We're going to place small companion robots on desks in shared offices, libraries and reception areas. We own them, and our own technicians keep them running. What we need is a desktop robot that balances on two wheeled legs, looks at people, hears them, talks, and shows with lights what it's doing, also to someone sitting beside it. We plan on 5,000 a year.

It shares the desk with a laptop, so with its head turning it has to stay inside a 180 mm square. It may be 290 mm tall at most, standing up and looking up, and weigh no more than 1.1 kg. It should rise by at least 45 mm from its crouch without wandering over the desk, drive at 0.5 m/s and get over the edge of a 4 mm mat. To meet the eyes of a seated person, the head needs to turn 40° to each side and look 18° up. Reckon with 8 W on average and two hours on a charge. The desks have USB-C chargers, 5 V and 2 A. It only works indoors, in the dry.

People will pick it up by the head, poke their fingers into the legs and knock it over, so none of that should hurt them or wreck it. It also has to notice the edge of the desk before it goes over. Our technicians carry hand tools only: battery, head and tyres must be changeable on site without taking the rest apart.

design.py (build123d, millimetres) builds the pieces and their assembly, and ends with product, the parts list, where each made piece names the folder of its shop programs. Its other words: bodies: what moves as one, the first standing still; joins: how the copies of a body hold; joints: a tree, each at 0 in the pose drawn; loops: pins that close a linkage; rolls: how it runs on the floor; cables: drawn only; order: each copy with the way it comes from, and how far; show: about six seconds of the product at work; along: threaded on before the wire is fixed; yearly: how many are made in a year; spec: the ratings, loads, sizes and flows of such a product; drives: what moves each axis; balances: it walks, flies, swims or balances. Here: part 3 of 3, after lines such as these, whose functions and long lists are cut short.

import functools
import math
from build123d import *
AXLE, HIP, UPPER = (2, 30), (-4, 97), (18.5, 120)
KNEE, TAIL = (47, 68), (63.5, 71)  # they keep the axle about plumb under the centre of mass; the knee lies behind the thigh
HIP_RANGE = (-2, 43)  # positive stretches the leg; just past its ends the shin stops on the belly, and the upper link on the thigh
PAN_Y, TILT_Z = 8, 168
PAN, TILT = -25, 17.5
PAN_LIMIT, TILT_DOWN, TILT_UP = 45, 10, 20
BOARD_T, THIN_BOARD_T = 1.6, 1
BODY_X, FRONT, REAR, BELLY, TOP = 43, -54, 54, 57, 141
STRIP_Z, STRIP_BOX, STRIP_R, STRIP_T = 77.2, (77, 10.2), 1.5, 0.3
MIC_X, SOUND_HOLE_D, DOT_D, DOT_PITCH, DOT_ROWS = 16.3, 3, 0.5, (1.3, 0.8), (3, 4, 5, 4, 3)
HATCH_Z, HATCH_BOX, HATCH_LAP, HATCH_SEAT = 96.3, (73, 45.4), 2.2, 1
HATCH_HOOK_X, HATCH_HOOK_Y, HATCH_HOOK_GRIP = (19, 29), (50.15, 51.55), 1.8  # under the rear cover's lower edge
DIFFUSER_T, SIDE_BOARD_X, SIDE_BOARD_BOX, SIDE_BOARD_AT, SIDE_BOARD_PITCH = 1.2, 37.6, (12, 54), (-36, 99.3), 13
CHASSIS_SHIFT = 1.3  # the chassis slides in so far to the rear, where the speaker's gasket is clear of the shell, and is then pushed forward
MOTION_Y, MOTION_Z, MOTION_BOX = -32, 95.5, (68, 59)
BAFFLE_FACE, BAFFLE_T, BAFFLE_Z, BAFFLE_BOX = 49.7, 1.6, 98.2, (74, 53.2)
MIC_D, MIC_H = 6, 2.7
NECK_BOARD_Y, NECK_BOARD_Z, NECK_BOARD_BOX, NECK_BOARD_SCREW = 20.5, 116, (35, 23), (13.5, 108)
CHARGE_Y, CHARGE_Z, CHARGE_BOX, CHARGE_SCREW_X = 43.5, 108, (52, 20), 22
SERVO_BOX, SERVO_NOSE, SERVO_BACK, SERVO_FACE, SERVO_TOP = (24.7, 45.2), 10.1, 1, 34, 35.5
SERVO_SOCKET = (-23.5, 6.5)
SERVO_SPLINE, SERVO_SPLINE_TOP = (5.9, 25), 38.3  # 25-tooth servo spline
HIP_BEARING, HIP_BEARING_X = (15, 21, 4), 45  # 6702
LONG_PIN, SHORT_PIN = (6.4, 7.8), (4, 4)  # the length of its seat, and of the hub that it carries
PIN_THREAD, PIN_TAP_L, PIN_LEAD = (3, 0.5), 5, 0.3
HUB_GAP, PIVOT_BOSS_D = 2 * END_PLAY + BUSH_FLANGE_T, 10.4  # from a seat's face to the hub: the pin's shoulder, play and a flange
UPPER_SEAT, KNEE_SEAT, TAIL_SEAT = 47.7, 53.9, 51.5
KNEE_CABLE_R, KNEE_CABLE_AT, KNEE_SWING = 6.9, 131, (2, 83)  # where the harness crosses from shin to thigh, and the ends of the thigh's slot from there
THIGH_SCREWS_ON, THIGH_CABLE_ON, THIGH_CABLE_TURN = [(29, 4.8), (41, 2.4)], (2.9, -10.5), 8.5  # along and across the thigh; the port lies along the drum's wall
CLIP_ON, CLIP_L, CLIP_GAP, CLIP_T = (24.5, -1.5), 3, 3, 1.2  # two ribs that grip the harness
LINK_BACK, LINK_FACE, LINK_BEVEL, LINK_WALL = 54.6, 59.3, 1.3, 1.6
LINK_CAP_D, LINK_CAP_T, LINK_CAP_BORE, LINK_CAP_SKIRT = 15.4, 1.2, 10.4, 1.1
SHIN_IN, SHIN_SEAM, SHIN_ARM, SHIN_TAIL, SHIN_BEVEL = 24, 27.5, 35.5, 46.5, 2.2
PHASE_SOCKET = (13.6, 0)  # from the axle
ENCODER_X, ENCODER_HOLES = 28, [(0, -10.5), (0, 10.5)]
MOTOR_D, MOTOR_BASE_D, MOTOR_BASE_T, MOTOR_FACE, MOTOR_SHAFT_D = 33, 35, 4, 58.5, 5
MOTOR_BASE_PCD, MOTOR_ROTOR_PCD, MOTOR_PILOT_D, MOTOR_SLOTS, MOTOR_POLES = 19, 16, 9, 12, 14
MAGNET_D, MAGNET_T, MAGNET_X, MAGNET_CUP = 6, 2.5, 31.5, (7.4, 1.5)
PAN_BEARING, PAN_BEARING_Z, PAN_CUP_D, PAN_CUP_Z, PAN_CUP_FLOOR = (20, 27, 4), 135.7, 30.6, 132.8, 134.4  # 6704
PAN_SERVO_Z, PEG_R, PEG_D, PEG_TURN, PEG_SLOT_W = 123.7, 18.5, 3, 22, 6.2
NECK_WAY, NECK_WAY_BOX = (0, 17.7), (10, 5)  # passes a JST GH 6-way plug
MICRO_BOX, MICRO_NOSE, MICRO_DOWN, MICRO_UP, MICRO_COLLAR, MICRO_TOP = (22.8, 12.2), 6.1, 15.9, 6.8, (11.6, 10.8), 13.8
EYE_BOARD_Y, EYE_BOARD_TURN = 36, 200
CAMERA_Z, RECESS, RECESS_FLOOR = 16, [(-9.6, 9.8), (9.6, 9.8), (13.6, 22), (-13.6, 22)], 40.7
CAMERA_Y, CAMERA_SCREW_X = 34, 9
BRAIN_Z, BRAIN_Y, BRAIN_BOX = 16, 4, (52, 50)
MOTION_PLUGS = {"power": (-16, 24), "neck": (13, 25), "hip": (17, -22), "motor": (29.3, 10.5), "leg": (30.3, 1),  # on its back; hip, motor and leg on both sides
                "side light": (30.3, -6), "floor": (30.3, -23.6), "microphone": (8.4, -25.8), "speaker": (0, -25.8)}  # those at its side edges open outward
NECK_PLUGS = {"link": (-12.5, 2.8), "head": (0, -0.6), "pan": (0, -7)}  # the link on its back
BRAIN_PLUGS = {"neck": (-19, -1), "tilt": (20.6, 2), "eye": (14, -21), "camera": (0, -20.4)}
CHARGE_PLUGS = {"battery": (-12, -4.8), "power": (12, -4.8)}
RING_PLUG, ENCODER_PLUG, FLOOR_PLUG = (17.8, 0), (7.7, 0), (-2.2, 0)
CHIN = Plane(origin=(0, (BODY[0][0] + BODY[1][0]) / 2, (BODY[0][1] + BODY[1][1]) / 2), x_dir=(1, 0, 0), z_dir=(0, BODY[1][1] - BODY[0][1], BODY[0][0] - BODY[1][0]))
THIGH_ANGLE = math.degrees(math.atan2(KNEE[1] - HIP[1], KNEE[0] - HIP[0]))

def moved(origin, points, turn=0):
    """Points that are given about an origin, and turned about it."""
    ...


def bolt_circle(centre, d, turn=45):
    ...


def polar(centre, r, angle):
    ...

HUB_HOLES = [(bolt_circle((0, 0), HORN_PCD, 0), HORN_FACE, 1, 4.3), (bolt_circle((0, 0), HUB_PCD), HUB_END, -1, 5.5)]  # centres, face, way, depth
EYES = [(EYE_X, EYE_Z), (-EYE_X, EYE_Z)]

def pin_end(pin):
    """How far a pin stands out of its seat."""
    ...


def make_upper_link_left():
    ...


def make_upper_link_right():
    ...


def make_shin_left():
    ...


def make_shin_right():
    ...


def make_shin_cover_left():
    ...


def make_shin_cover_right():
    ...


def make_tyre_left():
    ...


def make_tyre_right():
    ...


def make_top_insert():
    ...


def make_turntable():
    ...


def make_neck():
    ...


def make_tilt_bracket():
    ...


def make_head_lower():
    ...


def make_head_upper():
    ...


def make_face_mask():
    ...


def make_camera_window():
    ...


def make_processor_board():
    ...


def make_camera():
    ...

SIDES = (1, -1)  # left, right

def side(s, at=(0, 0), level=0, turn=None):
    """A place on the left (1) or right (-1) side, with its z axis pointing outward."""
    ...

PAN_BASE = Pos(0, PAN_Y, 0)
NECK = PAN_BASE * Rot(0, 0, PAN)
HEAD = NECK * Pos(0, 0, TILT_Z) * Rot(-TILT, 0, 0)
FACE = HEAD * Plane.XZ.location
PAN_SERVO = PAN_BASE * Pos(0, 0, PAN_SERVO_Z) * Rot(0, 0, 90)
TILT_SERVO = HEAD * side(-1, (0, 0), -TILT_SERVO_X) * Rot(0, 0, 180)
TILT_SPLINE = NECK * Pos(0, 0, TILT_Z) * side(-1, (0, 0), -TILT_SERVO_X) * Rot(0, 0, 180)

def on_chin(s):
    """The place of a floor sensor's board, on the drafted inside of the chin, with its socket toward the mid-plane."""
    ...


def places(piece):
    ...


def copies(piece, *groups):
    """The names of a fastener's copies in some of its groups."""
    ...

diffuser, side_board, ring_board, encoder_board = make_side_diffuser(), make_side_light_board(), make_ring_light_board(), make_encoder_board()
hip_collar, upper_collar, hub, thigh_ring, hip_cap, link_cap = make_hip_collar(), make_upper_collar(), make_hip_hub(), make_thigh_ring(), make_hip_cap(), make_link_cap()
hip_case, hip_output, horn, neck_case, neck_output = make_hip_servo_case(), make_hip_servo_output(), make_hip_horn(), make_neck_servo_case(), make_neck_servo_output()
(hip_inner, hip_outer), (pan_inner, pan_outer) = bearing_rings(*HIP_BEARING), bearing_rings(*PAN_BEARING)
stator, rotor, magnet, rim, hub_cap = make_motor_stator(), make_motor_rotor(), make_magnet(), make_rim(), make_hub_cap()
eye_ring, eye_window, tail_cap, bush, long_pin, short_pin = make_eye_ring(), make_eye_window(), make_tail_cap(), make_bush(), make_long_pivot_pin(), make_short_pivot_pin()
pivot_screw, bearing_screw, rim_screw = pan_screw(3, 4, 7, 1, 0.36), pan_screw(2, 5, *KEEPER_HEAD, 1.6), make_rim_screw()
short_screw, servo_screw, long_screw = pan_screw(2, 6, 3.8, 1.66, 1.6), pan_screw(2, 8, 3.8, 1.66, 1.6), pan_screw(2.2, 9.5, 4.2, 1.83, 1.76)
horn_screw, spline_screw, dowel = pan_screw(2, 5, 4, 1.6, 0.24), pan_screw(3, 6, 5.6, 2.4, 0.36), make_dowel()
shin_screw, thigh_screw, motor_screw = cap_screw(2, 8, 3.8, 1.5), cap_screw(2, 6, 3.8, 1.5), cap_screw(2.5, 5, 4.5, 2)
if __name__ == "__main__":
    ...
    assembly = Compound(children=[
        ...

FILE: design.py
        side(1) * make_upper_link_left(),  # Upper link left-1
        side(-1) * make_upper_link_right(),  # Upper link right-1
        *[side(s, UPPER, LINK_FACE - LINK_CAP_T) * link_cap for s in SIDES],  # Link cap
        *[side(s, TAIL, LINK_FACE - LINK_CAP_T) * tail_cap for s in SIDES],  # Tail cap
        side(1) * make_shin_left(),  # Shin left-1
        side(-1) * make_shin_right(),  # Shin right-1
        side(1) * make_shin_cover_left(),  # Shin cover left-1
        side(-1) * make_shin_cover_right(),  # Shin cover right-1
        *[side(s, AXLE, ENCODER_X, 0) * encoder_board for s in SIDES],  # Encoder board
        *[side(s, AXLE, 0, 0) * stator for s in SIDES],  # Wheel motor stator
        *[side(s, AXLE) * rotor for s in SIDES],  # Wheel motor rotor
        *[side(s, AXLE, MAGNET_X) * magnet for s in SIDES],  # Encoder magnet
        *[side(s, AXLE) * rim for s in SIDES],  # Rim
        side(1, AXLE) * make_tyre_left(),  # Tyre left-1
        side(-1, AXLE) * make_tyre_right(),  # Tyre right-1
        *[side(s, AXLE) * hub_cap for s in SIDES],  # Hub cap
        PAN_BASE * make_top_insert(),  # Top insert-1
        PAN_BASE * Pos(0, 0, PAN_BEARING_Z) * pan_inner,  # Pan bearing inner ring-1
        PAN_BASE * Pos(0, 0, PAN_BEARING_Z) * pan_outer,  # Pan bearing outer ring-1
        *[place * neck_case for place in (PAN_SERVO, TILT_SERVO)],  # Neck servo case
        *[place * neck_output for place in (NECK * Pos(0, 0, PAN_SERVO_Z), TILT_SPLINE)],  # Neck servo output
        NECK * make_turntable(),  # Turntable-1
        NECK * make_neck(),  # Neck-1
        HEAD * make_tilt_bracket(),  # Tilt bracket-1
        HEAD * make_head_lower(),  # Head lower-1
        HEAD * make_head_upper(),  # Head upper-1
        HEAD * Pos(0, BRAIN_Y, BRAIN_Z) * make_processor_board(),  # Processor board-1
        FACE * make_face_mask(),  # Face mask-1
        *[FACE * Pos(*at) * eye_ring for at in EYES],  # Eye ring
        *[FACE * Pos(*at) * eye_window for at in EYES],  # Eye window
        *[FACE * Pos(*at, EYE_BOARD_Y - THIN_BOARD_T) * Rot(0, 0, 90 - s * (90 - EYE_BOARD_TURN)) * ring_board for s, at in zip(SIDES, EYES)],  # Ring light board
        FACE * Pos(0, CAMERA_Z) * make_camera(),  # Camera-1
        FACE * Pos(0, CAMERA_Z, RECESS_FLOOR) * make_camera_window(),  # Camera window-1
        *[place * bush for place in places("Bush")],  # Bush
        *[place * long_pin for place in places("Long pivot pin")],  # Long pivot pin
        *[place * short_pin for place in places("Short pivot pin")],  # Short pivot pin
        *[place * pivot_screw for place in places("Pivot screw")],  # Pivot screw
        *[place * short_screw for place in places("Short screw")],  # Short screw
        *[place * long_screw for place in places("Long screw")],  # Long screw
        *[place * servo_screw for place in places("Servo screw")],  # Servo screw
        *[place * dowel for place in places("Dowel")],  # Dowel
        *[place * shin_screw for place in places("Shin screw")],  # Shin screw
        *[place * horn_screw for place in places("Horn screw")],  # Horn screw
        *[place * spline_screw for place in places("Spline screw")],  # Spline screw
        *[place * thigh_screw for place in places("Thigh screw")],  # Thigh screw
        *[place * motor_screw for place in places("Motor screw")],  # Motor screw
        *[place * rim_screw for place in places("Rim screw")],  # Rim screw
        *[place * bearing_screw for place in places("Bearing screw")],  # Bearing screw
    ])


# ======== Product ========

def made(material, finish):
    return {"material": material, "finish": finish}


def bought(name, material, finish, grams, threads=()):
    return {"bought": name, "material": material, "finish": finish, "grams": grams, **({"threads": list(threads)} if threads else {})}


def tapped(d, pitch, centres, start, end, male=False):
    return [{"male": male, "d": d, "pitch": pitch, "from": [*at, start], "to": [*at, end]} for at in centres]


WHITE, GREY, BLACK, BLUE = "#f1f0f1 plastic", "#3c3c3e plastic", "#141415 plastic", "#22b4f5 plastic"
HIP_SERVO = "serial bus servo 45 x 25 x 35, 7.4 V, metal spur gears 345:1, 12-bit magnetic encoder, 1.9 N m stall, 2.5 A"
NECK_SERVO = "micro servo 23 x 12 x 29, 5 V, metal gears 275:1, 0.3 N m stall, 1 A"
WHEEL_MOTOR = "brushless gimbal motor 2808, 12 slots, 14 poles, 7.4 V, 0.15 N m peak at 2 A, two shielded bearings, magnet cup on the shaft, 3-way socket"
MADE = {
    "Body shell": made("ABS", WHITE), "Rear cover": made("ABS", WHITE), "Service cover": made("TPE", "#f1f0f1 rubber"),
    "Front strip": made("aluminium 5052-H32", "black anodised"), "Sensor window": made("PC", BLACK),
    "Side panel left": made("PC-ABS", GREY), "Side panel right": made("PC-ABS", GREY), "Side diffuser": made("PC", BLUE),
    "Hip collar": made("ABS", WHITE), "Upper collar": made("ABS", WHITE),
    "Frame left": made("PA6-GF30", BLACK), "Frame right": made("PA6-GF30", BLACK),
    "Speaker baffle": made("ABS", BLACK), "Speaker gasket": made("foam", "black foam"), "Battery pad": made("foam", "black foam"),
    "Hip hub": made("aluminium 6061-T6", "aluminium"), "Long pivot pin": made("bolt steel 23MnB4", "blackened steel"), "Short pivot pin": made("bolt steel 23MnB4", "blackened steel"),
    "Thigh left": made("PA6-GF30", BLACK), "Thigh right": made("PA6-GF30", BLACK), "Thigh cover left": made("ABS", GREY), "Thigh cover right": made("ABS", GREY),
    "Thigh ring": made("PC", BLUE), "Hip cap": made("ABS", GREY),
    "Upper link left": made("PA6-GF30", GREY), "Upper link right": made("PA6-GF30", GREY), "Link cap": made("ABS", GREY), "Tail cap": made("ABS", GREY),
    "Shin left": made("PA6-GF30", "#262627 plastic"), "Shin right": made("PA6-GF30", "#262627 plastic"),
    "Shin cover left": made("PA6-GF30", "#2e2e30 plastic"), "Shin cover right": made("PA6-GF30", "#2e2e30 plastic"),
    "Rim": made("PC-ABS", BLACK), "Tyre left": made("TPE", "#3a3a3b rubber"), "Tyre right": made("TPE", "#3a3a3b rubber"), "Hub cap": made("ABS", "#b4b2b2 paint"),
    "Top insert": made("PC-ABS", BLACK), "Turntable": made("PC-ABS", BLACK), "Neck": made("PC-ABS", BLACK), "Tilt bracket": made("PA6-GF30", BLACK),
    "Head lower": made("ABS", WHITE), "Head upper": made("ABS", WHITE), "Face mask": made("PC-ABS", "#303032 plastic"),
    "Eye ring": made("PC", BLUE), "Eye window": made("acrylic", "#454346 plastic"), "Camera window": made("PC", "clear"),
    "Motion board": made("FR4", "green"), "Processor board": made("FR4", "green"), "Charge board": made("FR4", "green"), "Neck board": made("FR4", "green"), "Floor sensor board": made("FR4", "black"),
    "Encoder board": made("FR4", "green"), "Side light board": made("FR4", "white"), "Ring light board": made("FR4", "black"),
}
PIECES = {name: {"folder": name.lower().replace(" ", "_"), **entry} for name, entry in MADE.items()}
PIECES["Hip hub"]["threads"] = [thread for centres, face, way, depth in HUB_HOLES for thread in tapped(2, 0.4, centres, face, face + way * (depth - 0.6))]
for name, pin in (("Long pivot pin", LONG_PIN), ("Short pivot pin", SHORT_PIN)):
    PIECES[name]["threads"] = tapped(*PIN_THREAD, [(0, 0)], pin_end(pin), pin_end(pin) - PIN_TAP_L)
PIECES |= {
    "Hip servo case": bought(HIP_SERVO, "pa6, glass-filled", BLACK, 54),
    "Hip servo output": bought(HIP_SERVO, "steel", "steel", 1.1, tapped(3, 0.5, [(0, 0)], SERVO_SPLINE_TOP, SERVO_TOP - 3)),
    "Hip horn": bought("servo disc horn 20, 25 teeth, four holes on 14", "aluminium", "aluminium", 2),
    "Neck servo case": bought(NECK_SERVO, "pa6, glass-filled", BLACK, 13),
    "Neck servo output": bought(NECK_SERVO, "brass", "brass", 0.7, tapped(2, 0.4, [(0, 0)], MICRO_TOP, MICRO_TOP - 4)),
    "Wheel motor stator": bought(WHEEL_MOTOR, "aluminium, copper on silicon steel", "black anodised", 33, tapped(2.5, 0.45, bolt_circle((0, 0), MOTOR_BASE_PCD), SHIN_ARM, SHIN_ARM + MOTOR_BASE_T)),
    "Wheel motor rotor": bought(WHEEL_MOTOR, "aluminium and steel", "black anodised", 27, tapped(2.5, 0.45, bolt_circle((0, 0), MOTOR_ROTOR_PCD), MOTOR_FACE, MOTOR_FACE - 4)),
    "Encoder magnet": bought("disc magnet 6 x 2.5, NdFeB N35, diametrically magnetised, two poles", "neodymium, nickel-plated", "chrome", 0.53),
    "Hip bearing inner ring": bought("ball bearing 6702-ZZ, 15 x 21 x 4", "bearing steel", "ground steel", 1.5),
    "Hip bearing outer ring": bought("ball bearing 6702-ZZ, 15 x 21 x 4", "bearing steel", "ground steel", 2.1),
    "Pan bearing inner ring": bought("ball bearing 6704-ZZ, 20 x 27 x 4", "bearing steel", "ground steel", 2.4),
    "Pan bearing outer ring": bought("ball bearing 6704-ZZ, 20 x 27 x 4", "bearing steel", "ground steel", 3.4),
    "Battery": bought("lithium-ion pack 2S1P 18650, 7.4 V, 2.6 Ah, 10 A continuous, 20 A peak, with protection board, balancer and thermistor", "lithium cells in a sleeve", "#2456a8 plastic", 98),
    "Speaker": bought("small loudspeaker 28 x 5, 4 ohm, 2 W", "steel", "black", 7),
    "Microphone": bought("electret microphone capsule 6 x 2.7, with leads, -42 dB", "aluminium", "aluminium", 0.3),
    "Camera": bought("camera module 2 MP, OV2640, 3.3 V with 2.8 V and 1.2 V supplies, with 24-way ribbon", "epoxy board, glass lens", "#55555a plastic", 2),
    "Charging socket": bought("USB-C receptacle, upright, 10.5 high, 5 V 3 A", "stainless steel", "stainless steel", 0.8),
    "Power switch": bought("PCB latching push switch 5.8 x 5.8, self-locking, round cap, 30 V 0.1 A", "pa66", GREY, 0.6),
    "Bush": bought("flanged plain bush 5 x 6 x 2.4, flange 10 x 0.5, plastic", "filled pa6 with solid lubricant", "dark grey plastic", 0.07),
    "Pivot screw": bought("wafer head screw M3 x 4, head 7 x 1, with nylon patch", "steel", "blackened steel", 0.45, tapped(*PIN_THREAD, [(0, 0)], 0, -4, True)),
    "Rim screw": bought("socket head screw M2.5 x 6 with captive washer 8 x 0.8 and nylon patch", "steel", "blackened steel", 0.7, tapped(2.5, 0.45, [(0, 0)], 0, -5.2, True)),
    "Bearing screw": bought("wafer head thread-forming screw 2 x 5, head 6 x 0.8", "steel", "zinc steel", 0.25, tapped(2, -0.9, [(0, 0)], 0, -5, True)),
    "Shin screw": bought("socket head thread-forming screw 2 x 8", "steel", "blackened steel", 0.3, tapped(2, -0.9, [(0, 0)], 0, -8, True)),
    "Short screw": {"bought": "TAPPING 2x6"}, "Servo screw": {"bought": "TAPPING 2x8"}, "Long screw": {"bought": "TAPPING 2.2x9.5"}, "Dowel": {"bought": "ISO2338 2x6"},
    "Horn screw": {"bought": "ISO7045 M2x5"}, "Spline screw": {"bought": "ISO7045 M3x6"}, "Thigh screw": {"bought": "ISO4762 M2x6"}, "Motor screw": {"bought": "ISO4762 M2.5x5"},
}


HANDS = {1: "left", -1: "right"}


def one(s, *pieces):
    """The copies on one side, of pieces that the two sides share or that are handed."""
    return [f"{p} {HANDS[s]}-1" if f"{p} left" in PIECES else f"{p}-{SIDES.index(s) + 1}" for p in pieces]


def both(*pieces):
    return one(1, *pieces) + one(-1, *pieces)


def point(place, x=0, y=0, z=0):
    return [round(v, 3) for v in (place * Pos(x, y, z)).position]


def way(place, *direction):
    return [round(v, 5) for v in (place * Pos(*direction)).position - place.position]


def leg_bodies(s):
    hand = HANDS[s]
    return {
        f"{hand} thigh": one(s, "Thigh", "Thigh cover", "Thigh ring", "Hip cap", "Ring light board", "Hip hub", "Hip horn", "Hip servo output", "Hip bearing inner ring")
        + copies("Short screw", ("thigh board", s), ("thigh cover", s)) + copies("Horn screw", ("horn", s)) + copies("Spline screw", ("spline", s))
        + copies("Thigh screw", ("hub", s)) + copies("Dowel", ("hub", s)) + copies("Bush", ("knee", s)),
        f"{hand} link": one(s, "Upper link", "Link cap", "Tail cap") + copies("Bush", ("upper", s), ("tail", s)),
        f"{hand} shin": one(s, "Shin", "Shin cover", "Encoder board", "Wheel motor stator") + copies("Short screw", ("encoder", s))
        + copies("Shin screw", ("shin cover", s)) + copies("Motor screw", ("stator", s))
        + copies("Long pivot pin", ("knee", s)) + copies("Short pivot pin", ("tail", s)) + copies("Pivot screw", ("knee", s), ("tail", s)),
        f"{hand} wheel": one(s, "Wheel motor rotor", "Encoder magnet", "Rim", "Tyre", "Hub cap") + copies("Rim screw", ("rim", s))}


def hinge(name, on_body, moves, at, axis, **more):
    return {"name": name, "type": "hinge", "on": on_body, "moves": moves, "at": at, "axis": axis, **more}


def leg_joints(s):
    hand, across = HANDS[s], [-1, 0, 0]
    return [hinge(f"{hand} hip", "body", f"{hand} thigh", [s * (HIP_BEARING_X + HIP_BEARING[2] / 2), *HIP], across, range=list(HIP_RANGE)),
            hinge(f"{hand} knee", f"{hand} thigh", f"{hand} shin", [s * (KNEE_SEAT + HUB_GAP + LONG_PIN[1] / 2), *KNEE], across),
            hinge(f"{hand} upper pivot", "body", f"{hand} link", [s * (UPPER_SEAT + HUB_GAP + LONG_PIN[1] / 2), *UPPER], across),
            hinge(f"{hand} wheel", f"{hand} shin", f"{hand} wheel", [s * (SHIN_ARM + 10), *AXLE], [1, 0, 0])]


# Screws that go into metal carry a dry nylon patch; no liquid threadlocker touches the plastics. The rim screws are set to 0.15 N m (7 MPa under their washers).
# Joins named press: the tyres are stretched over a bead
# Joins named glue: the hip, link and tail caps stick on rings of tape and are prised off to reach the screws; strip, windows, floor sensor boards, gasket and pad are self-adhesive
def leg_joins(s):
    seats = {"upper": ("Long pivot pin", "Frame", "Upper link"), "knee": ("Long pivot pin", "Shin", "Thigh"), "tail": ("Short pivot pin", "Shin", "Upper link")}
    snapped = [("Hip collar", "Side panel"), ("Upper collar", "Side panel"), ("Hub cap", "Rim")]
    pressed = [("Hip bearing outer ring", "Frame"), ("Hip bearing inner ring", "Hip hub"), ("Tyre", "Rim")]
    glued = [("Thigh ring", "Thigh cover"), ("Hip cap", "Thigh ring"), ("Link cap", "Upper link"), ("Tail cap", "Upper link"), ("Encoder magnet", "Wheel motor rotor"), ("Eye window", "Eye ring")]
    return [*[[*one(s, *pair), "press"] for pair in pressed], *[[*one(s, *pair), "glue"] for pair in glued], *[[*one(s, *pair), "snap"] for pair in snapped],
            *[[dowel, *one(s, "Hip hub"), "press"] for dowel in copies("Dowel", ("hub", s))],
            *[[*copies(pin, (pivot, s)), *one(s, seat), "press"] for pivot, (pin, seat, _) in seats.items()],
            *[[bush, *one(s, hub), "press"] for pivot, (_, _, hub) in seats.items() for bush in copies("Bush", (pivot, s))],
            *[[name, "Body shell-1", "glue"] for name in one(s, "Sensor window", "Floor sensor board")], [*one(s, "Microphone"), "Speaker baffle-1", "glue"], [*one(s, "Eye ring"), "Face mask-1", "glue"]]


def put(names, direction=None, travel=30):
    return {"put": [names] if isinstance(names, str) else names, **({"from": direction, "travel": travel} if direction else {})}


def put_along(name, *moves):
    return {"put": [name], "path": [list(move) for move in moves]}


def group(name, *steps):
    return {"group": name, "steps": list(steps)}

def side_groups(s):
    """The frame half with its hip drive, the side panel, and the leg."""
    hand, out, inward = HANDS[s], [s, 0, 0], [-s, 0, 0]
    its = lambda piece, name: copies(piece, (name, s))
    bushes = lambda name: [put(bush, direction) for bush, direction in zip(its("Bush", name), (inward, out))]
    return [
        group(f"{hand} hub", put(one(s, "Hip hub")), put(its("Dowel", "hub"), out)),
        group(f"{hand} frame", put(one(s, "Frame")), put(its("Long pivot pin", "upper"), inward, 60), put(one(s, "Hip bearing inner ring", "Hip bearing outer ring"), inward, 60),
              # The hub is pressed in by its flange, with a sleeve behind the bearing's inner ring; the servo's spline then slides into the horn, and its screw goes in through the hub's bore
              put(f"@{hand} hub", inward, 70), put(one(s, "Hip horn"), inward), put(its("Horn screw", "horn"), inward),
              put(one(s, "Hip servo case", "Hip servo output"), inward, 70), put(its("Short screw", "hip servo"), out), put(its("Spline screw", "spline"), out)),
        group(f"{hand} panel", put(one(s, "Side panel")), put(one(s, "Side diffuser"), inward), put(one(s, "Side light board"), inward), put(its("Short screw", "side board"), inward)),
        group(f"{hand} thigh cover", put(one(s, "Thigh cover")), put(one(s, "Thigh ring"), inward)),
        group(f"{hand} thigh", put(one(s, "Thigh")), *bushes("knee")),
        group(f"{hand} link", put(one(s, "Upper link")), *bushes("upper"), *bushes("tail")),
        group(f"{hand} motor", put(one(s, "Wheel motor stator", "Wheel motor rotor")), put(one(s, "Encoder magnet"), inward)),
        group(f"{hand} wheel", put(one(s, "Rim")), put(one(s, "Tyre"), out, 40)),
        group(f"{hand} leg", put(one(s, "Shin")), put(its("Long pivot pin", "knee") + its("Short pivot pin", "tail"), inward), put(f"@{hand} motor", out, 40), put(its("Motor screw", "stator"), inward),
              put(one(s, "Encoder board"), inward), put(its("Short screw", "encoder"), inward),
              # The harness is plugged into motor and encoder, laid in the open shin, and its other plugs are passed out through the knee's port
              put(one(s, "Shin cover"), inward, 40), put(its("Shin screw", "shin cover"), inward), put(f"@{hand} wheel", out, 40), put(its("Rim screw", "rim"), out), put(one(s, "Hub cap"), out),
              put(f"@{hand} link", out), put(its("Pivot screw", "tail"), out), put(one(s, "Tail cap"), out), put(f"@{hand} thigh", out), put(its("Pivot screw", "knee"), out),
              # It is laid in the open thigh, pressed between the ribs and passed out beside the hip; board and cover then close over it
              put(one(s, "Ring light board"), out), put(its("Short screw", "thigh board"), out), put(f"@{hand} thigh cover", out), put(its("Short screw", "thigh cover"), inward))]


def side_steps(s):
    """While the side is open, four plugs go into the sockets at the motion board's edge: the floor sensor's, the side light's, and the leg's two, which have first been
    passed through the hip collar and the panel's hip opening. Each lead has a loop of 50 mm or more for this. The leg is held beside the body until the panel is on."""
    hand, out = HANDS[s], [s, 0, 0]
    return [put(one(s, "Sensor window"), UNDER_CHIN), put_along(*one(s, "Floor sensor board"), way(CHIN.location, 0, 0, -1.3), (30 * s, 0, 0)),
            put(f"@{hand} panel", out), put(copies("Short screw", ("panel", s)), out), put(one(s, "Hip collar", "Upper collar"), out),
            put(f"@{hand} leg", out, 80), put(copies("Thigh screw", ("hub", s)), out), put(copies("Pivot screw", ("upper", s)), out), put(one(s, "Hip cap", "Link cap"), out)]


UP, DOWN, FORWARD, REARWARD = [0, 0, 1], [0, 0, -1], [0, -1, 0], [0, 1, 0]
HEAD_UP, HEAD_DOWN, HEAD_LEFT, HEAD_RIGHT, AHEAD, BEHIND = (way(HEAD, *d) for d in (UP, DOWN, (1, 0, 0), (-1, 0, 0), FORWARD, REARWARD))
UNDER_CHIN = way(CHIN.location, *UP)
HATCH_SWING = {"at": [0, REAR - HATCH_SEAT, HATCH_Z - HATCH_BOX[1] / 2 - HATCH_LAP], "axis": [-1, 0, 0], "angle": 3}  # the rear cover is hooked in at its foot, then swung shut
HATCH_LIFT = HATCH_HOOK_GRIP + 0.2
ORDER = [
    *side_groups(1), *side_groups(-1),
    group("baffle", put("Speaker baffle-1"), put(["Speaker-1", *both("Microphone")], REARWARD)),
    group("chassis", put("@right frame"), put("@left frame", [1, 0, 0]), put(copies("Long screw", "ties"), [1, 0, 0], 60), put("Motion board-1", FORWARD),
          put("@baffle", FORWARD), put(copies("Long screw", "baffle"), FORWARD), put("Speaker gasket-1", FORWARD),
          put_along("Neck board-1", (0, 7, 0), (0, 0, 40)), put(copies("Short screw", "neck board"), REARWARD)),  # hip servos, speaker, microphones, neck link and power lead are plugged in on the open chassis
    group("pan drive", put("Top insert-1"), put(["Pan bearing inner ring-1", "Pan bearing outer ring-1"], UP), put(copies("Bearing screw", "outer ring"), UP), put("Turntable-1", UP),
          put(copies("Bearing screw", "inner ring"), DOWN), put(["Neck servo case-1", "Neck servo output-1"], DOWN, 40), put(copies("Servo screw", "pan servo"), DOWN), put(copies("Horn screw", "turntable"), UP)),
    group("bracket", put("Tilt bracket-1"), *[put(bush, direction, 8) for bush, direction in zip(copies("Bush", "tilt"), (HEAD_LEFT, HEAD_RIGHT))]),
    group("face", put("Face mask-1"), put(both("Eye ring"), BEHIND), put([*both("Eye window"), "Camera window-1"], AHEAD), put(["Ring light board-3", "Ring light board-4", "Camera-1"], BEHIND),
          put(copies("Short screw", "eye boards", "camera"), BEHIND)),
    group("head", put("Neck-1"), put("@bracket", HEAD_UP), put_along(*copies("Short pivot pin", "tilt"), way(HEAD, SHORT_PIN[0] + pin_end(SHORT_PIN) + 1, 0, 0), way(HEAD, 0, 0, 30)),
          put(["Neck servo case-2", "Neck servo output-2"], HEAD_LEFT),
          put(copies("Servo screw", "tilt servo"), HEAD_LEFT), put(copies("Pivot screw", "tilt"), HEAD_RIGHT), put("Head lower-1", DOWN, 60), put(copies("Short screw", "bracket"), HEAD_UP),
          put("@pan drive", DOWN), put(copies("Short screw", "neck"), UP, 60), put("Processor board-1", HEAD_UP), put(copies("Short screw", "processor"), HEAD_UP),
          put("@face", HEAD_UP, 50), put("Head upper-1", HEAD_UP, 40), put(copies("Long screw", "head"), HEAD_DOWN, 24)),
    group("charge board", put("Charge board-1"), put(["Charging socket-1", "Power switch-1"], REARWARD)),
    group("rear cover", put("Rear cover-1"), put(["@charge board", "Battery pad-1"], FORWARD), put(copies("Short screw", "charge board"), FORWARD)),
    put("Body shell-1"), put_along("@chassis", (0, CHASSIS_SHIFT, 0), (110, 0, 0)), put("Service cover-1", UNDER_CHIN), put("Front strip-1", FORWARD), *side_steps(1), *side_steps(-1),
    # The head's two leads hang in through the top opening, and are plugged into the neck board through the rear hatch; these plugs and two screws also free the head for service
    put("@head", UP, 50), put(copies("Long screw", "top insert"), REARWARD, 60), put("Battery-1", REARWARD, 60),
    {**put_along("@rear cover", (0, 0, HATCH_LIFT), (0, 4, 0), (0, 0, -HATCH_LIFT), (0, 30, 0)), "turn": HATCH_SWING}, put(copies("Long screw", "rear cover"), REARWARD)]


def lead(d, colours, *runs, among=None, round_core=0):
    """The cores of a lead, laid round a way that is given as runs of (body, frame, points). among: (its first place, all places) in a harness; round_core: the diameter of a lead in their middle."""
    spots = [(body, Vector(*point(frame, *p))) for body, frame, points in runs for p in points]
    first, places_round = among or (0, len(colours))
    r = max(d / 2 / math.sin(math.pi / places_round), (round_core + d) / 2) if places_round > 1 else 0
    cores, across = [{"d": d, "finish": f"{colour} plastic", "through": []} for colour in colours], Vector(1, 1, 1)
    for k, (body, p) in enumerate(spots):
        heading = sum(((spots[j + 1][1] - spots[j][1]).normalized() for j in (k - 1, k) if 0 <= j < len(spots) - 1), Vector()).normalized()
        across = (across - heading * across.dot(heading)).normalized()
        for n, core in enumerate(cores, first):
            at = p + across.rotate(Axis((0, 0, 0), heading), 360 * n / places_round) * r
            core["through"].append([body, [round(v, 2) for v in at], [round(v, 3) for v in heading]])
    return cores


PAIR, TRIPLE, DARK = ("red", "black"), ("red", "black", "white"), ("#141415", "#1a2236", "#30221a")
WORLD = Location()
POWER_CORE, SERVO_CORE, PLAIN_CORE, SIGNAL_CORE = 2.3, 1.4, 0.9, 0.5  # over the insulation: AWG 16 in JST VH, AWG 22 in XH, AWG 24 in PH (26 in GH), AWG 30 in SH


def motion_plug(name, s, off):
    """A point on the axis of one of the motion board's upright sockets, so far behind the board; in front of it, if negative."""
    x, z = MOTION_PLUGS[name]
    return (s * x, MOTION_Y + off, MOTION_Z + z)


def edge_plug(name, off):
    """The mouth of a socket at the motion board's left edge, and a point just outside it."""
    return [(MOTION_BOX[0] / 2 + out, MOTION_Y + off, MOTION_Z + MOTION_PLUGS[name][1]) for out in (-0.6, 1.4)]


def neck_plug(name, off):
    x, z = NECK_PLUGS[name]
    return (-x, NECK_BOARD_Y + off, NECK_BOARD_Z + z)


def charge_plug(name, off):
    x, z = CHARGE_PLUGS[name]
    return (-x, CHARGE_Y - BOARD_T - off, CHARGE_Z + z)


def side_cables(s):
    hand, flip = HANDS[s], lambda points: [(s * x, y, z) for x, y, z in points]
    thigh = lambda points: (f"{hand} thigh", WORLD, [(s * level, *moved(HIP, [(u, v)], THIGH_ANGLE)[0]) for u, v, level in points])
    shin, body = lambda points: (f"{hand} shin", WORLD, flip(points)), lambda points: ("body", WORLD, flip(points))
    about = lambda centre, points: [(level, *polar(centre, r, angle)) for angle, r, level in points]
    phases = body([*edge_plug("motor", 2.6), (37.8, -28.2, 105.8), (38.2, -24.6, 105.2), (34.6, -22, 104.2)])
    signals = body([*edge_plug("leg", 1.5), (37.2, -28.4, 96.9), (37.4, -24.6, 98.6), (33.6, -22, 101)])
    to_clip = [body([(27, -21.6, 102.6), (18, -21.4, 102.4), (12.6, -20.4, 106.6), (13.4, -15, 110.8), (19, -8, 111.3), (27, -4.5, 111.2),
                     *about(HIP, [(90, 14.2, 38), (90, 14.2, 43.5), (98, 14.2, 48), (120, 13.7, 51.4), (150, 12.4, 52), (182, 11.4, 52.1)])]),
               thigh([(-2.4, -10.8, 52.5), (*THIGH_CABLE_ON, 55.2), (7, -9.6, 58.2), (11, -6, 58.7), (14.6, -2.4, 58.7), (20, -1.4, 58.7), (*CLIP_ON, 58.7)])]
    to_shin = [*to_clip, thigh([(28.5, -1.9, 58.9), (33.5, -5.6, 60), (39, -6.2, 61.2), (44, -3.2, 61.8), (49, 0.6, 60.7)]),
               shin([*about(KNEE, [(KNEE_CABLE_AT + 1, KNEE_CABLE_R + 0.1, 57.2), (KNEE_CABLE_AT + 4, KNEE_CABLE_R + 0.2, 53.8), (163, 7.2, 50.2), (202, 7.2, 49.1)]),
                     (49, 39.9, 59.5), (49, 39.4, 54), (47.2, 38, 50.3), (41.5, 36.6, 49), (34, 35.6, 46.6), (30.8, 30.5, 42), (29.4, 24.5, 36)])]
    socket, (eye_x, eye_y) = moved(AXLE, [PHASE_SOCKET])[0], BRAIN_PLUGS["eye"]
    sensor = [point(on_chin(1), FLOOR_PLUG[0] - out, 0, -1.5) for out in (4.6, 3.1)]
    inside = {"round_core": 2.2 * PLAIN_CORE}
    return [
        *lead(PLAIN_CORE, DARK, phases, *to_shin, shin([(29, 19, 32), (32.5, *socket), (SHIN_ARM + 3, *socket)])),
        *lead(SIGNAL_CORE, DARK, signals, *to_shin, shin([(29.6, 18, 31.6), (30.4, AXLE[0] + ENCODER_PLUG[0] + 2.7, AXLE[1])]), among=(0, 5), **inside),
        *lead(SIGNAL_CORE, PAIR, signals, *to_clip, thigh([(28.5, -2.2, 58.9), (33, -4.4, 59.2), (36.6, -2.6, 60.6), (35, 0.6, 62.2), (29, 0.4, 62.7), (RING_PLUG[0] + 2.7, 0, 62.7)]), among=(3, 5), **inside),
        *lead(SERVO_CORE, TRIPLE, body([motion_plug("hip", 1, 7.1), (17.2, -21.6, 75), (17.4, -19.6, 79.6), (16.4, -20.2, 86), (11.4, -21.6, 89.6), (6.6, -23, 85.6), (6.5, -23, 78.4), (6.5, -18.6, 74), (SERVO_SOCKET[1], -13.4, 73.5)])),
        *lead(SIGNAL_CORE, PAIR, body([*edge_plug("side light", -3.1), (36.6, -38.6, 89.5), (33.4, -41.8, 90), (25, -43.4, 92), (17, -43.6, 98), (16.6, -43.6, 109), (23, -43.2, 114), (28.6, -40.6, 108), (29.6, -37, 101.6),
                                       (SIDE_BOARD_X - 4.4, *SIDE_BOARD_AT)])),
        *lead(SIGNAL_CORE, (*TRIPLE, "yellow", "blue"), body([*edge_plug("floor", -3.1), (36.6, -38.4, 72), (33.4, -41.2, 73.6), (26, -41.6, 75), (20, -40, 75), (14, -39.6, 72), (12, -39.4, 66.6), (17, -40, 65.4),
                                                              (22, -41.4, 66.6), *sensor])),
        *lead(SIGNAL_CORE, PAIR, ("body", WORLD, [motion_plug("microphone", s, -4.6), *flip([(8.6, -38.4, 69.9), (11.4, -40.8, 72.4), (14.8, -42, 75.8), (MIC_X, BAFFLE_T + MIC_H - BAFFLE_FACE, STRIP_Z)])])),
        *lead(SIGNAL_CORE, PAIR, ("head", HEAD, flip([(11.9, -37.5, 2.2), (8.6, -37, 1.6), (6.6, -34.4, 3.4), (7.4, -31.2, 7), (12, -30.4, 10), (14.6, -27, 13.4), (eye_x, -23, 14.5), (eye_x, BRAIN_Y + eye_y - 2.7, 14.5)])))]


# Rails. VBAT: 6.4 to 8.4 V from the pack, through a 10 A fuse and the power switch's transistor on the charge board; the switch cuts every drive.
#   Pack, fuse, plugs and wires bear 10 A for good; all six drives stalled at once draw 12 A, which the controller ends within a second. VBUS: 5 V, 2 A from the USB socket to the charger.
#   +5V_NECK: 4 A from a step-down converter on the motion board, for the pan servo 1 A, the tilt servo 1 A, the processor's regulator 0.6 A and the eye rings 0.12 A.
#   +5V: 2 A from a second one, for the amplifier 0.6 A, four lights 0.24 A and the balance controller's regulator 0.2 A. Both converters hold 5 V down to 5.8 V in.
#   +3V3: from regulators on the motion board (0.6 A) and the processor board (1 A); from the latter, +2V8 and +1V2 for the camera.
# Hip servos (VBAT, 2.5 A each, behind a 3 A fuse each): serial bus of the motion board, three-core leads.
# Wheel motors (VBAT, 1.8 A each): a 5 A three-phase bridge each on the motion board, which measures the phase currents.
#   Each leg harness has the three phases on one plug, and on another the encoder's +3V3, return and analogue angle and the thigh's ring light (+5V, 60 mA).
#   It winds round the hip inside the collar, and crosses the knee along its axis between two faces 1.4 mm apart; a bow in the thigh gives the 5 mm that the knee takes.
# Side lights (+5V, 60 mA each), floor sensors (time of flight, +3V3, I2C), microphones (+3V3, an amplifier each) and speaker (2 W): sockets of the motion board.
# The neck link takes +5V_NECK on two cores, the pan servo's pulses and serial data to the neck board, where the pan servo and the neck harness are plugged in.
#   The neck harness goes on to the processor board, which drives the tilt servo, the eye rings and the camera. There are no brakes or fans.
CABLES = [
    *side_cables(1), *side_cables(-1),
    *lead(POWER_CORE, TRIPLE, ("body", WORLD, [charge_plug("battery", 11.1), (12.8, 26.6, 102.4), (18, 21.4, 100.6), (27.4, 21.6, 101.2), (32, 29.6, 106), (27, 35.6, 113), (16, 37, 114.4), (6, 37.4, 112),
                                               (0.6, 37.6, 104), (0, 37.8, 94.1)])),
    *lead(POWER_CORE, PAIR, ("body", WORLD, [charge_plug("power", 11.1), (-12.8, 26.6, 102.4), (-18, 21.4, 100.6), (-28, 21.4, 101), (-33.6, 28.6, 105), (-32.6, 35, 113), (-30.6, 32, 122), (-30.4, 22, 126),
                                             (-29.6, 7, 124), (-23, -6, 121.6), (-16.6, -15, 119.7), motion_plug("power", 1, 11.1)])),  # its loop lets the rear cover come off
    *lead(PLAIN_CORE, (*PAIR, *PAIR, "white", "yellow", "blue"), ("body", WORLD, [motion_plug("neck", 1, 6.1), motion_plug("neck", 1, 11), (13.4, -12, 125), (13.2, -3, 124), neck_plug("link", -12), neck_plug("link", -6.1)])),
    *lead(PLAIN_CORE, TRIPLE, ("body", WORLD, [neck_plug("pan", 7.7), neck_plug("pan", 10), (-3, 34.4, 111), (-10, 34.6, 116), (-19, 29, 122), (-21, 20, 123), (-15, 12, 121), (-11, 0, 116), (-9.6, -10, 112), (-5, -15, 111),
                                               (-0.6, -12.4, 111), (0, PAN_Y + MICRO_NOSE - MICRO_BOX[0], 111)])),
    *lead(0.7, PAIR, ("body", WORLD, [motion_plug("speaker", 1, -4.6), (0, -38.4, 70), (0, -41.6, 73.6), (0, -42.5, 84), (0, -43.7, 90), (0, -45.5, 92)])),
    *lead(PLAIN_CORE, (*PAIR, *PAIR, "white", "yellow"), ("body", WORLD, [neck_plug("head", 7.7), neck_plug("head", 10.4), (-2.4, 35.4, 118.6), (-8, 35, 123.6), (-10, 30, 127), (-5.4, 26.6, 129.6)]),  # slack for the pan
          ("neck", NECK, [(-1.4, 18.4, 133), (0, NECK_WAY[1] + 0.4, 138.4), (*NECK_WAY, 145), (*NECK_WAY, 153), (0, 16, 163)]),
          ("head", HEAD, [(0, 13, 4), (-2, 9, 10.6), (-7.5, 4.4, 13.6), *[(BRAIN_PLUGS["neck"][0] + off, BRAIN_Y + BRAIN_PLUGS["neck"][1], 14) for off in (6, 2.6)]])),
    *lead(PLAIN_CORE, TRIPLE, ("head", HEAD, [(35, MICRO_NOSE, 0), (35, 9, 0.4), (35, 14, 5), (35, 14, 12), (33.5, 9.5, 17.5), (29, 6.2, 19.6), (BRAIN_PLUGS["tilt"][0] + 3.9, BRAIN_Y + BRAIN_PLUGS["tilt"][1], 19.8)])),
    *lead(0.3, ["orange"], ("head", HEAD, [(0, 1 - CAMERA_Y, CAMERA_Z + 2.4), (0, -26, CAMERA_Z + 3.4), (0, BRAIN_Y + BRAIN_PLUGS["camera"][1] - 3.4, BRAIN_Z + BOARD_T + 0.8)]))]

product = {
    "name": "Two-wheel-legged companion robot",
    "yearly": 5000,
    "pieces": PIECES,
    "bodies": {
        "body": ["Body shell-1"], **leg_bodies(1), **leg_bodies(-1),
        "neck": ["Turntable-1", "Neck-1", "Pan bearing inner ring-1", *both("Neck servo output"), *copies("Short screw", "neck"), *copies("Horn screw", "turntable"),
                 *copies("Bearing screw", "inner ring"), *copies("Short pivot pin", "tilt"), *copies("Pivot screw", "tilt")],
        "head": ["Head lower-1", "Head upper-1", "Tilt bracket-1", "Neck servo case-2", "Processor board-1", "Face mask-1", *both("Eye ring", "Eye window"), "Ring light board-3", "Ring light board-4",
                 "Camera-1", "Camera window-1", *copies("Bush", "tilt"), *copies("Servo screw", "tilt servo"), *copies("Short screw", "bracket", "processor", "eye boards", "camera"), *copies("Long screw", "head")]},
    "joins": [
        *leg_joins(1), *leg_joins(-1),
        ["Front strip-1", "Body shell-1", "glue"], ["Service cover-1", "Body shell-1", "snap"], ["Speaker-1", "Speaker baffle-1", "glue"], ["Speaker gasket-1", "Speaker baffle-1", "glue"],
        ["Battery pad-1", "Rear cover-1", "glue"], ["Charging socket-1", "Charge board-1", "solder"], ["Power switch-1", "Charge board-1", "solder"],
        ["Pan bearing outer ring-1", "Top insert-1", "press"], ["Pan bearing inner ring-1", "Turntable-1", "press"], ["Neck servo output-2", "Neck-1", "press"],
        [*copies("Short pivot pin", "tilt"), "Neck-1", "press"], *[[bush, "Tilt bracket-1", "press"] for bush in copies("Bush", "tilt")], ["Camera window-1", "Face mask-1", "glue"]],
    "joints": [
        *leg_joints(1), *leg_joints(-1),
        hinge("pan", "body", "neck", [0, PAN_Y, PAN_BEARING_Z + PAN_BEARING[2] / 2], UP, range=[-PAN_LIMIT - PAN, PAN_LIMIT - PAN]),
        hinge("tilt", "neck", "head", point(HEAD), HEAD_RIGHT, range=[-TILT_DOWN - TILT, TILT_UP - TILT])],
    "loops": [{"between": [f"{HANDS[s]} link", f"{HANDS[s]} shin"], "at": [s * (TAIL_SEAT + HUB_GAP + SHORT_PIN[1] / 2), *TAIL], "axis": [1, 0, 0]} for s in SIDES],
    # Against pinched fingers, each hip servo's torque limit is set to 0.4 N m beyond 20 degrees of stretch, where the link closes on the thigh, and it backs off when it lags 2 degrees either way.
    "drives": [
        *[{"joint": f"{HANDS[s]} hip", "by": one(s, "Hip servo case", "Hip servo output"), "rated": 0.6, "peak": 1.9, "speed": 310, "brake": False} for s in SIDES],
        *[{"joint": f"{HANDS[s]} wheel", "by": one(s, "Wheel motor stator", "Wheel motor rotor"), "rated": 0.06, "peak": 0.13, "speed": 1800, "brake": False} for s in SIDES],  # the measured phase current is held to 1.8 A, and to 0.8 A after a second
        *[{"joint": joint, "by": one(s, "Neck servo case", "Neck servo output"), "rated": 0.1, "peak": 0.3, "speed": 300, "brake": False} for s, joint in zip(SIDES, ("pan", "tilt"))]],
    "balances": True,
    "rolls": {"along": FORWARD, "wheels": [[f"{HANDS[s]} wheel", *one(s, "Tyre")] for s in SIDES]},
    "cables": CABLES,
    "order": ORDER,
    "show": [
        {"light": True, "seconds": 0.5},
        {"move": {"roll": 120, "pan": -PAN, "tilt": -TILT}, "seconds": 1.3},
        {"move": {"left hip": 40, "right hip": 40, "tilt": -TILT - 8}, "seconds": 1.2},
        {"move": {"pan": 65, "tilt": -5}, "seconds": 1},
        {"move": {"left hip": 0, "right hip": 0, "pan": -15}, "seconds": 1.2},
        {"move": {"roll": 0, "pan": 0, "tilt": 0}, "seconds": 1.3}],
    "spec": {"grams": 1000, "volts": 7.4, "watts": 8, "run_hours": 2},
}
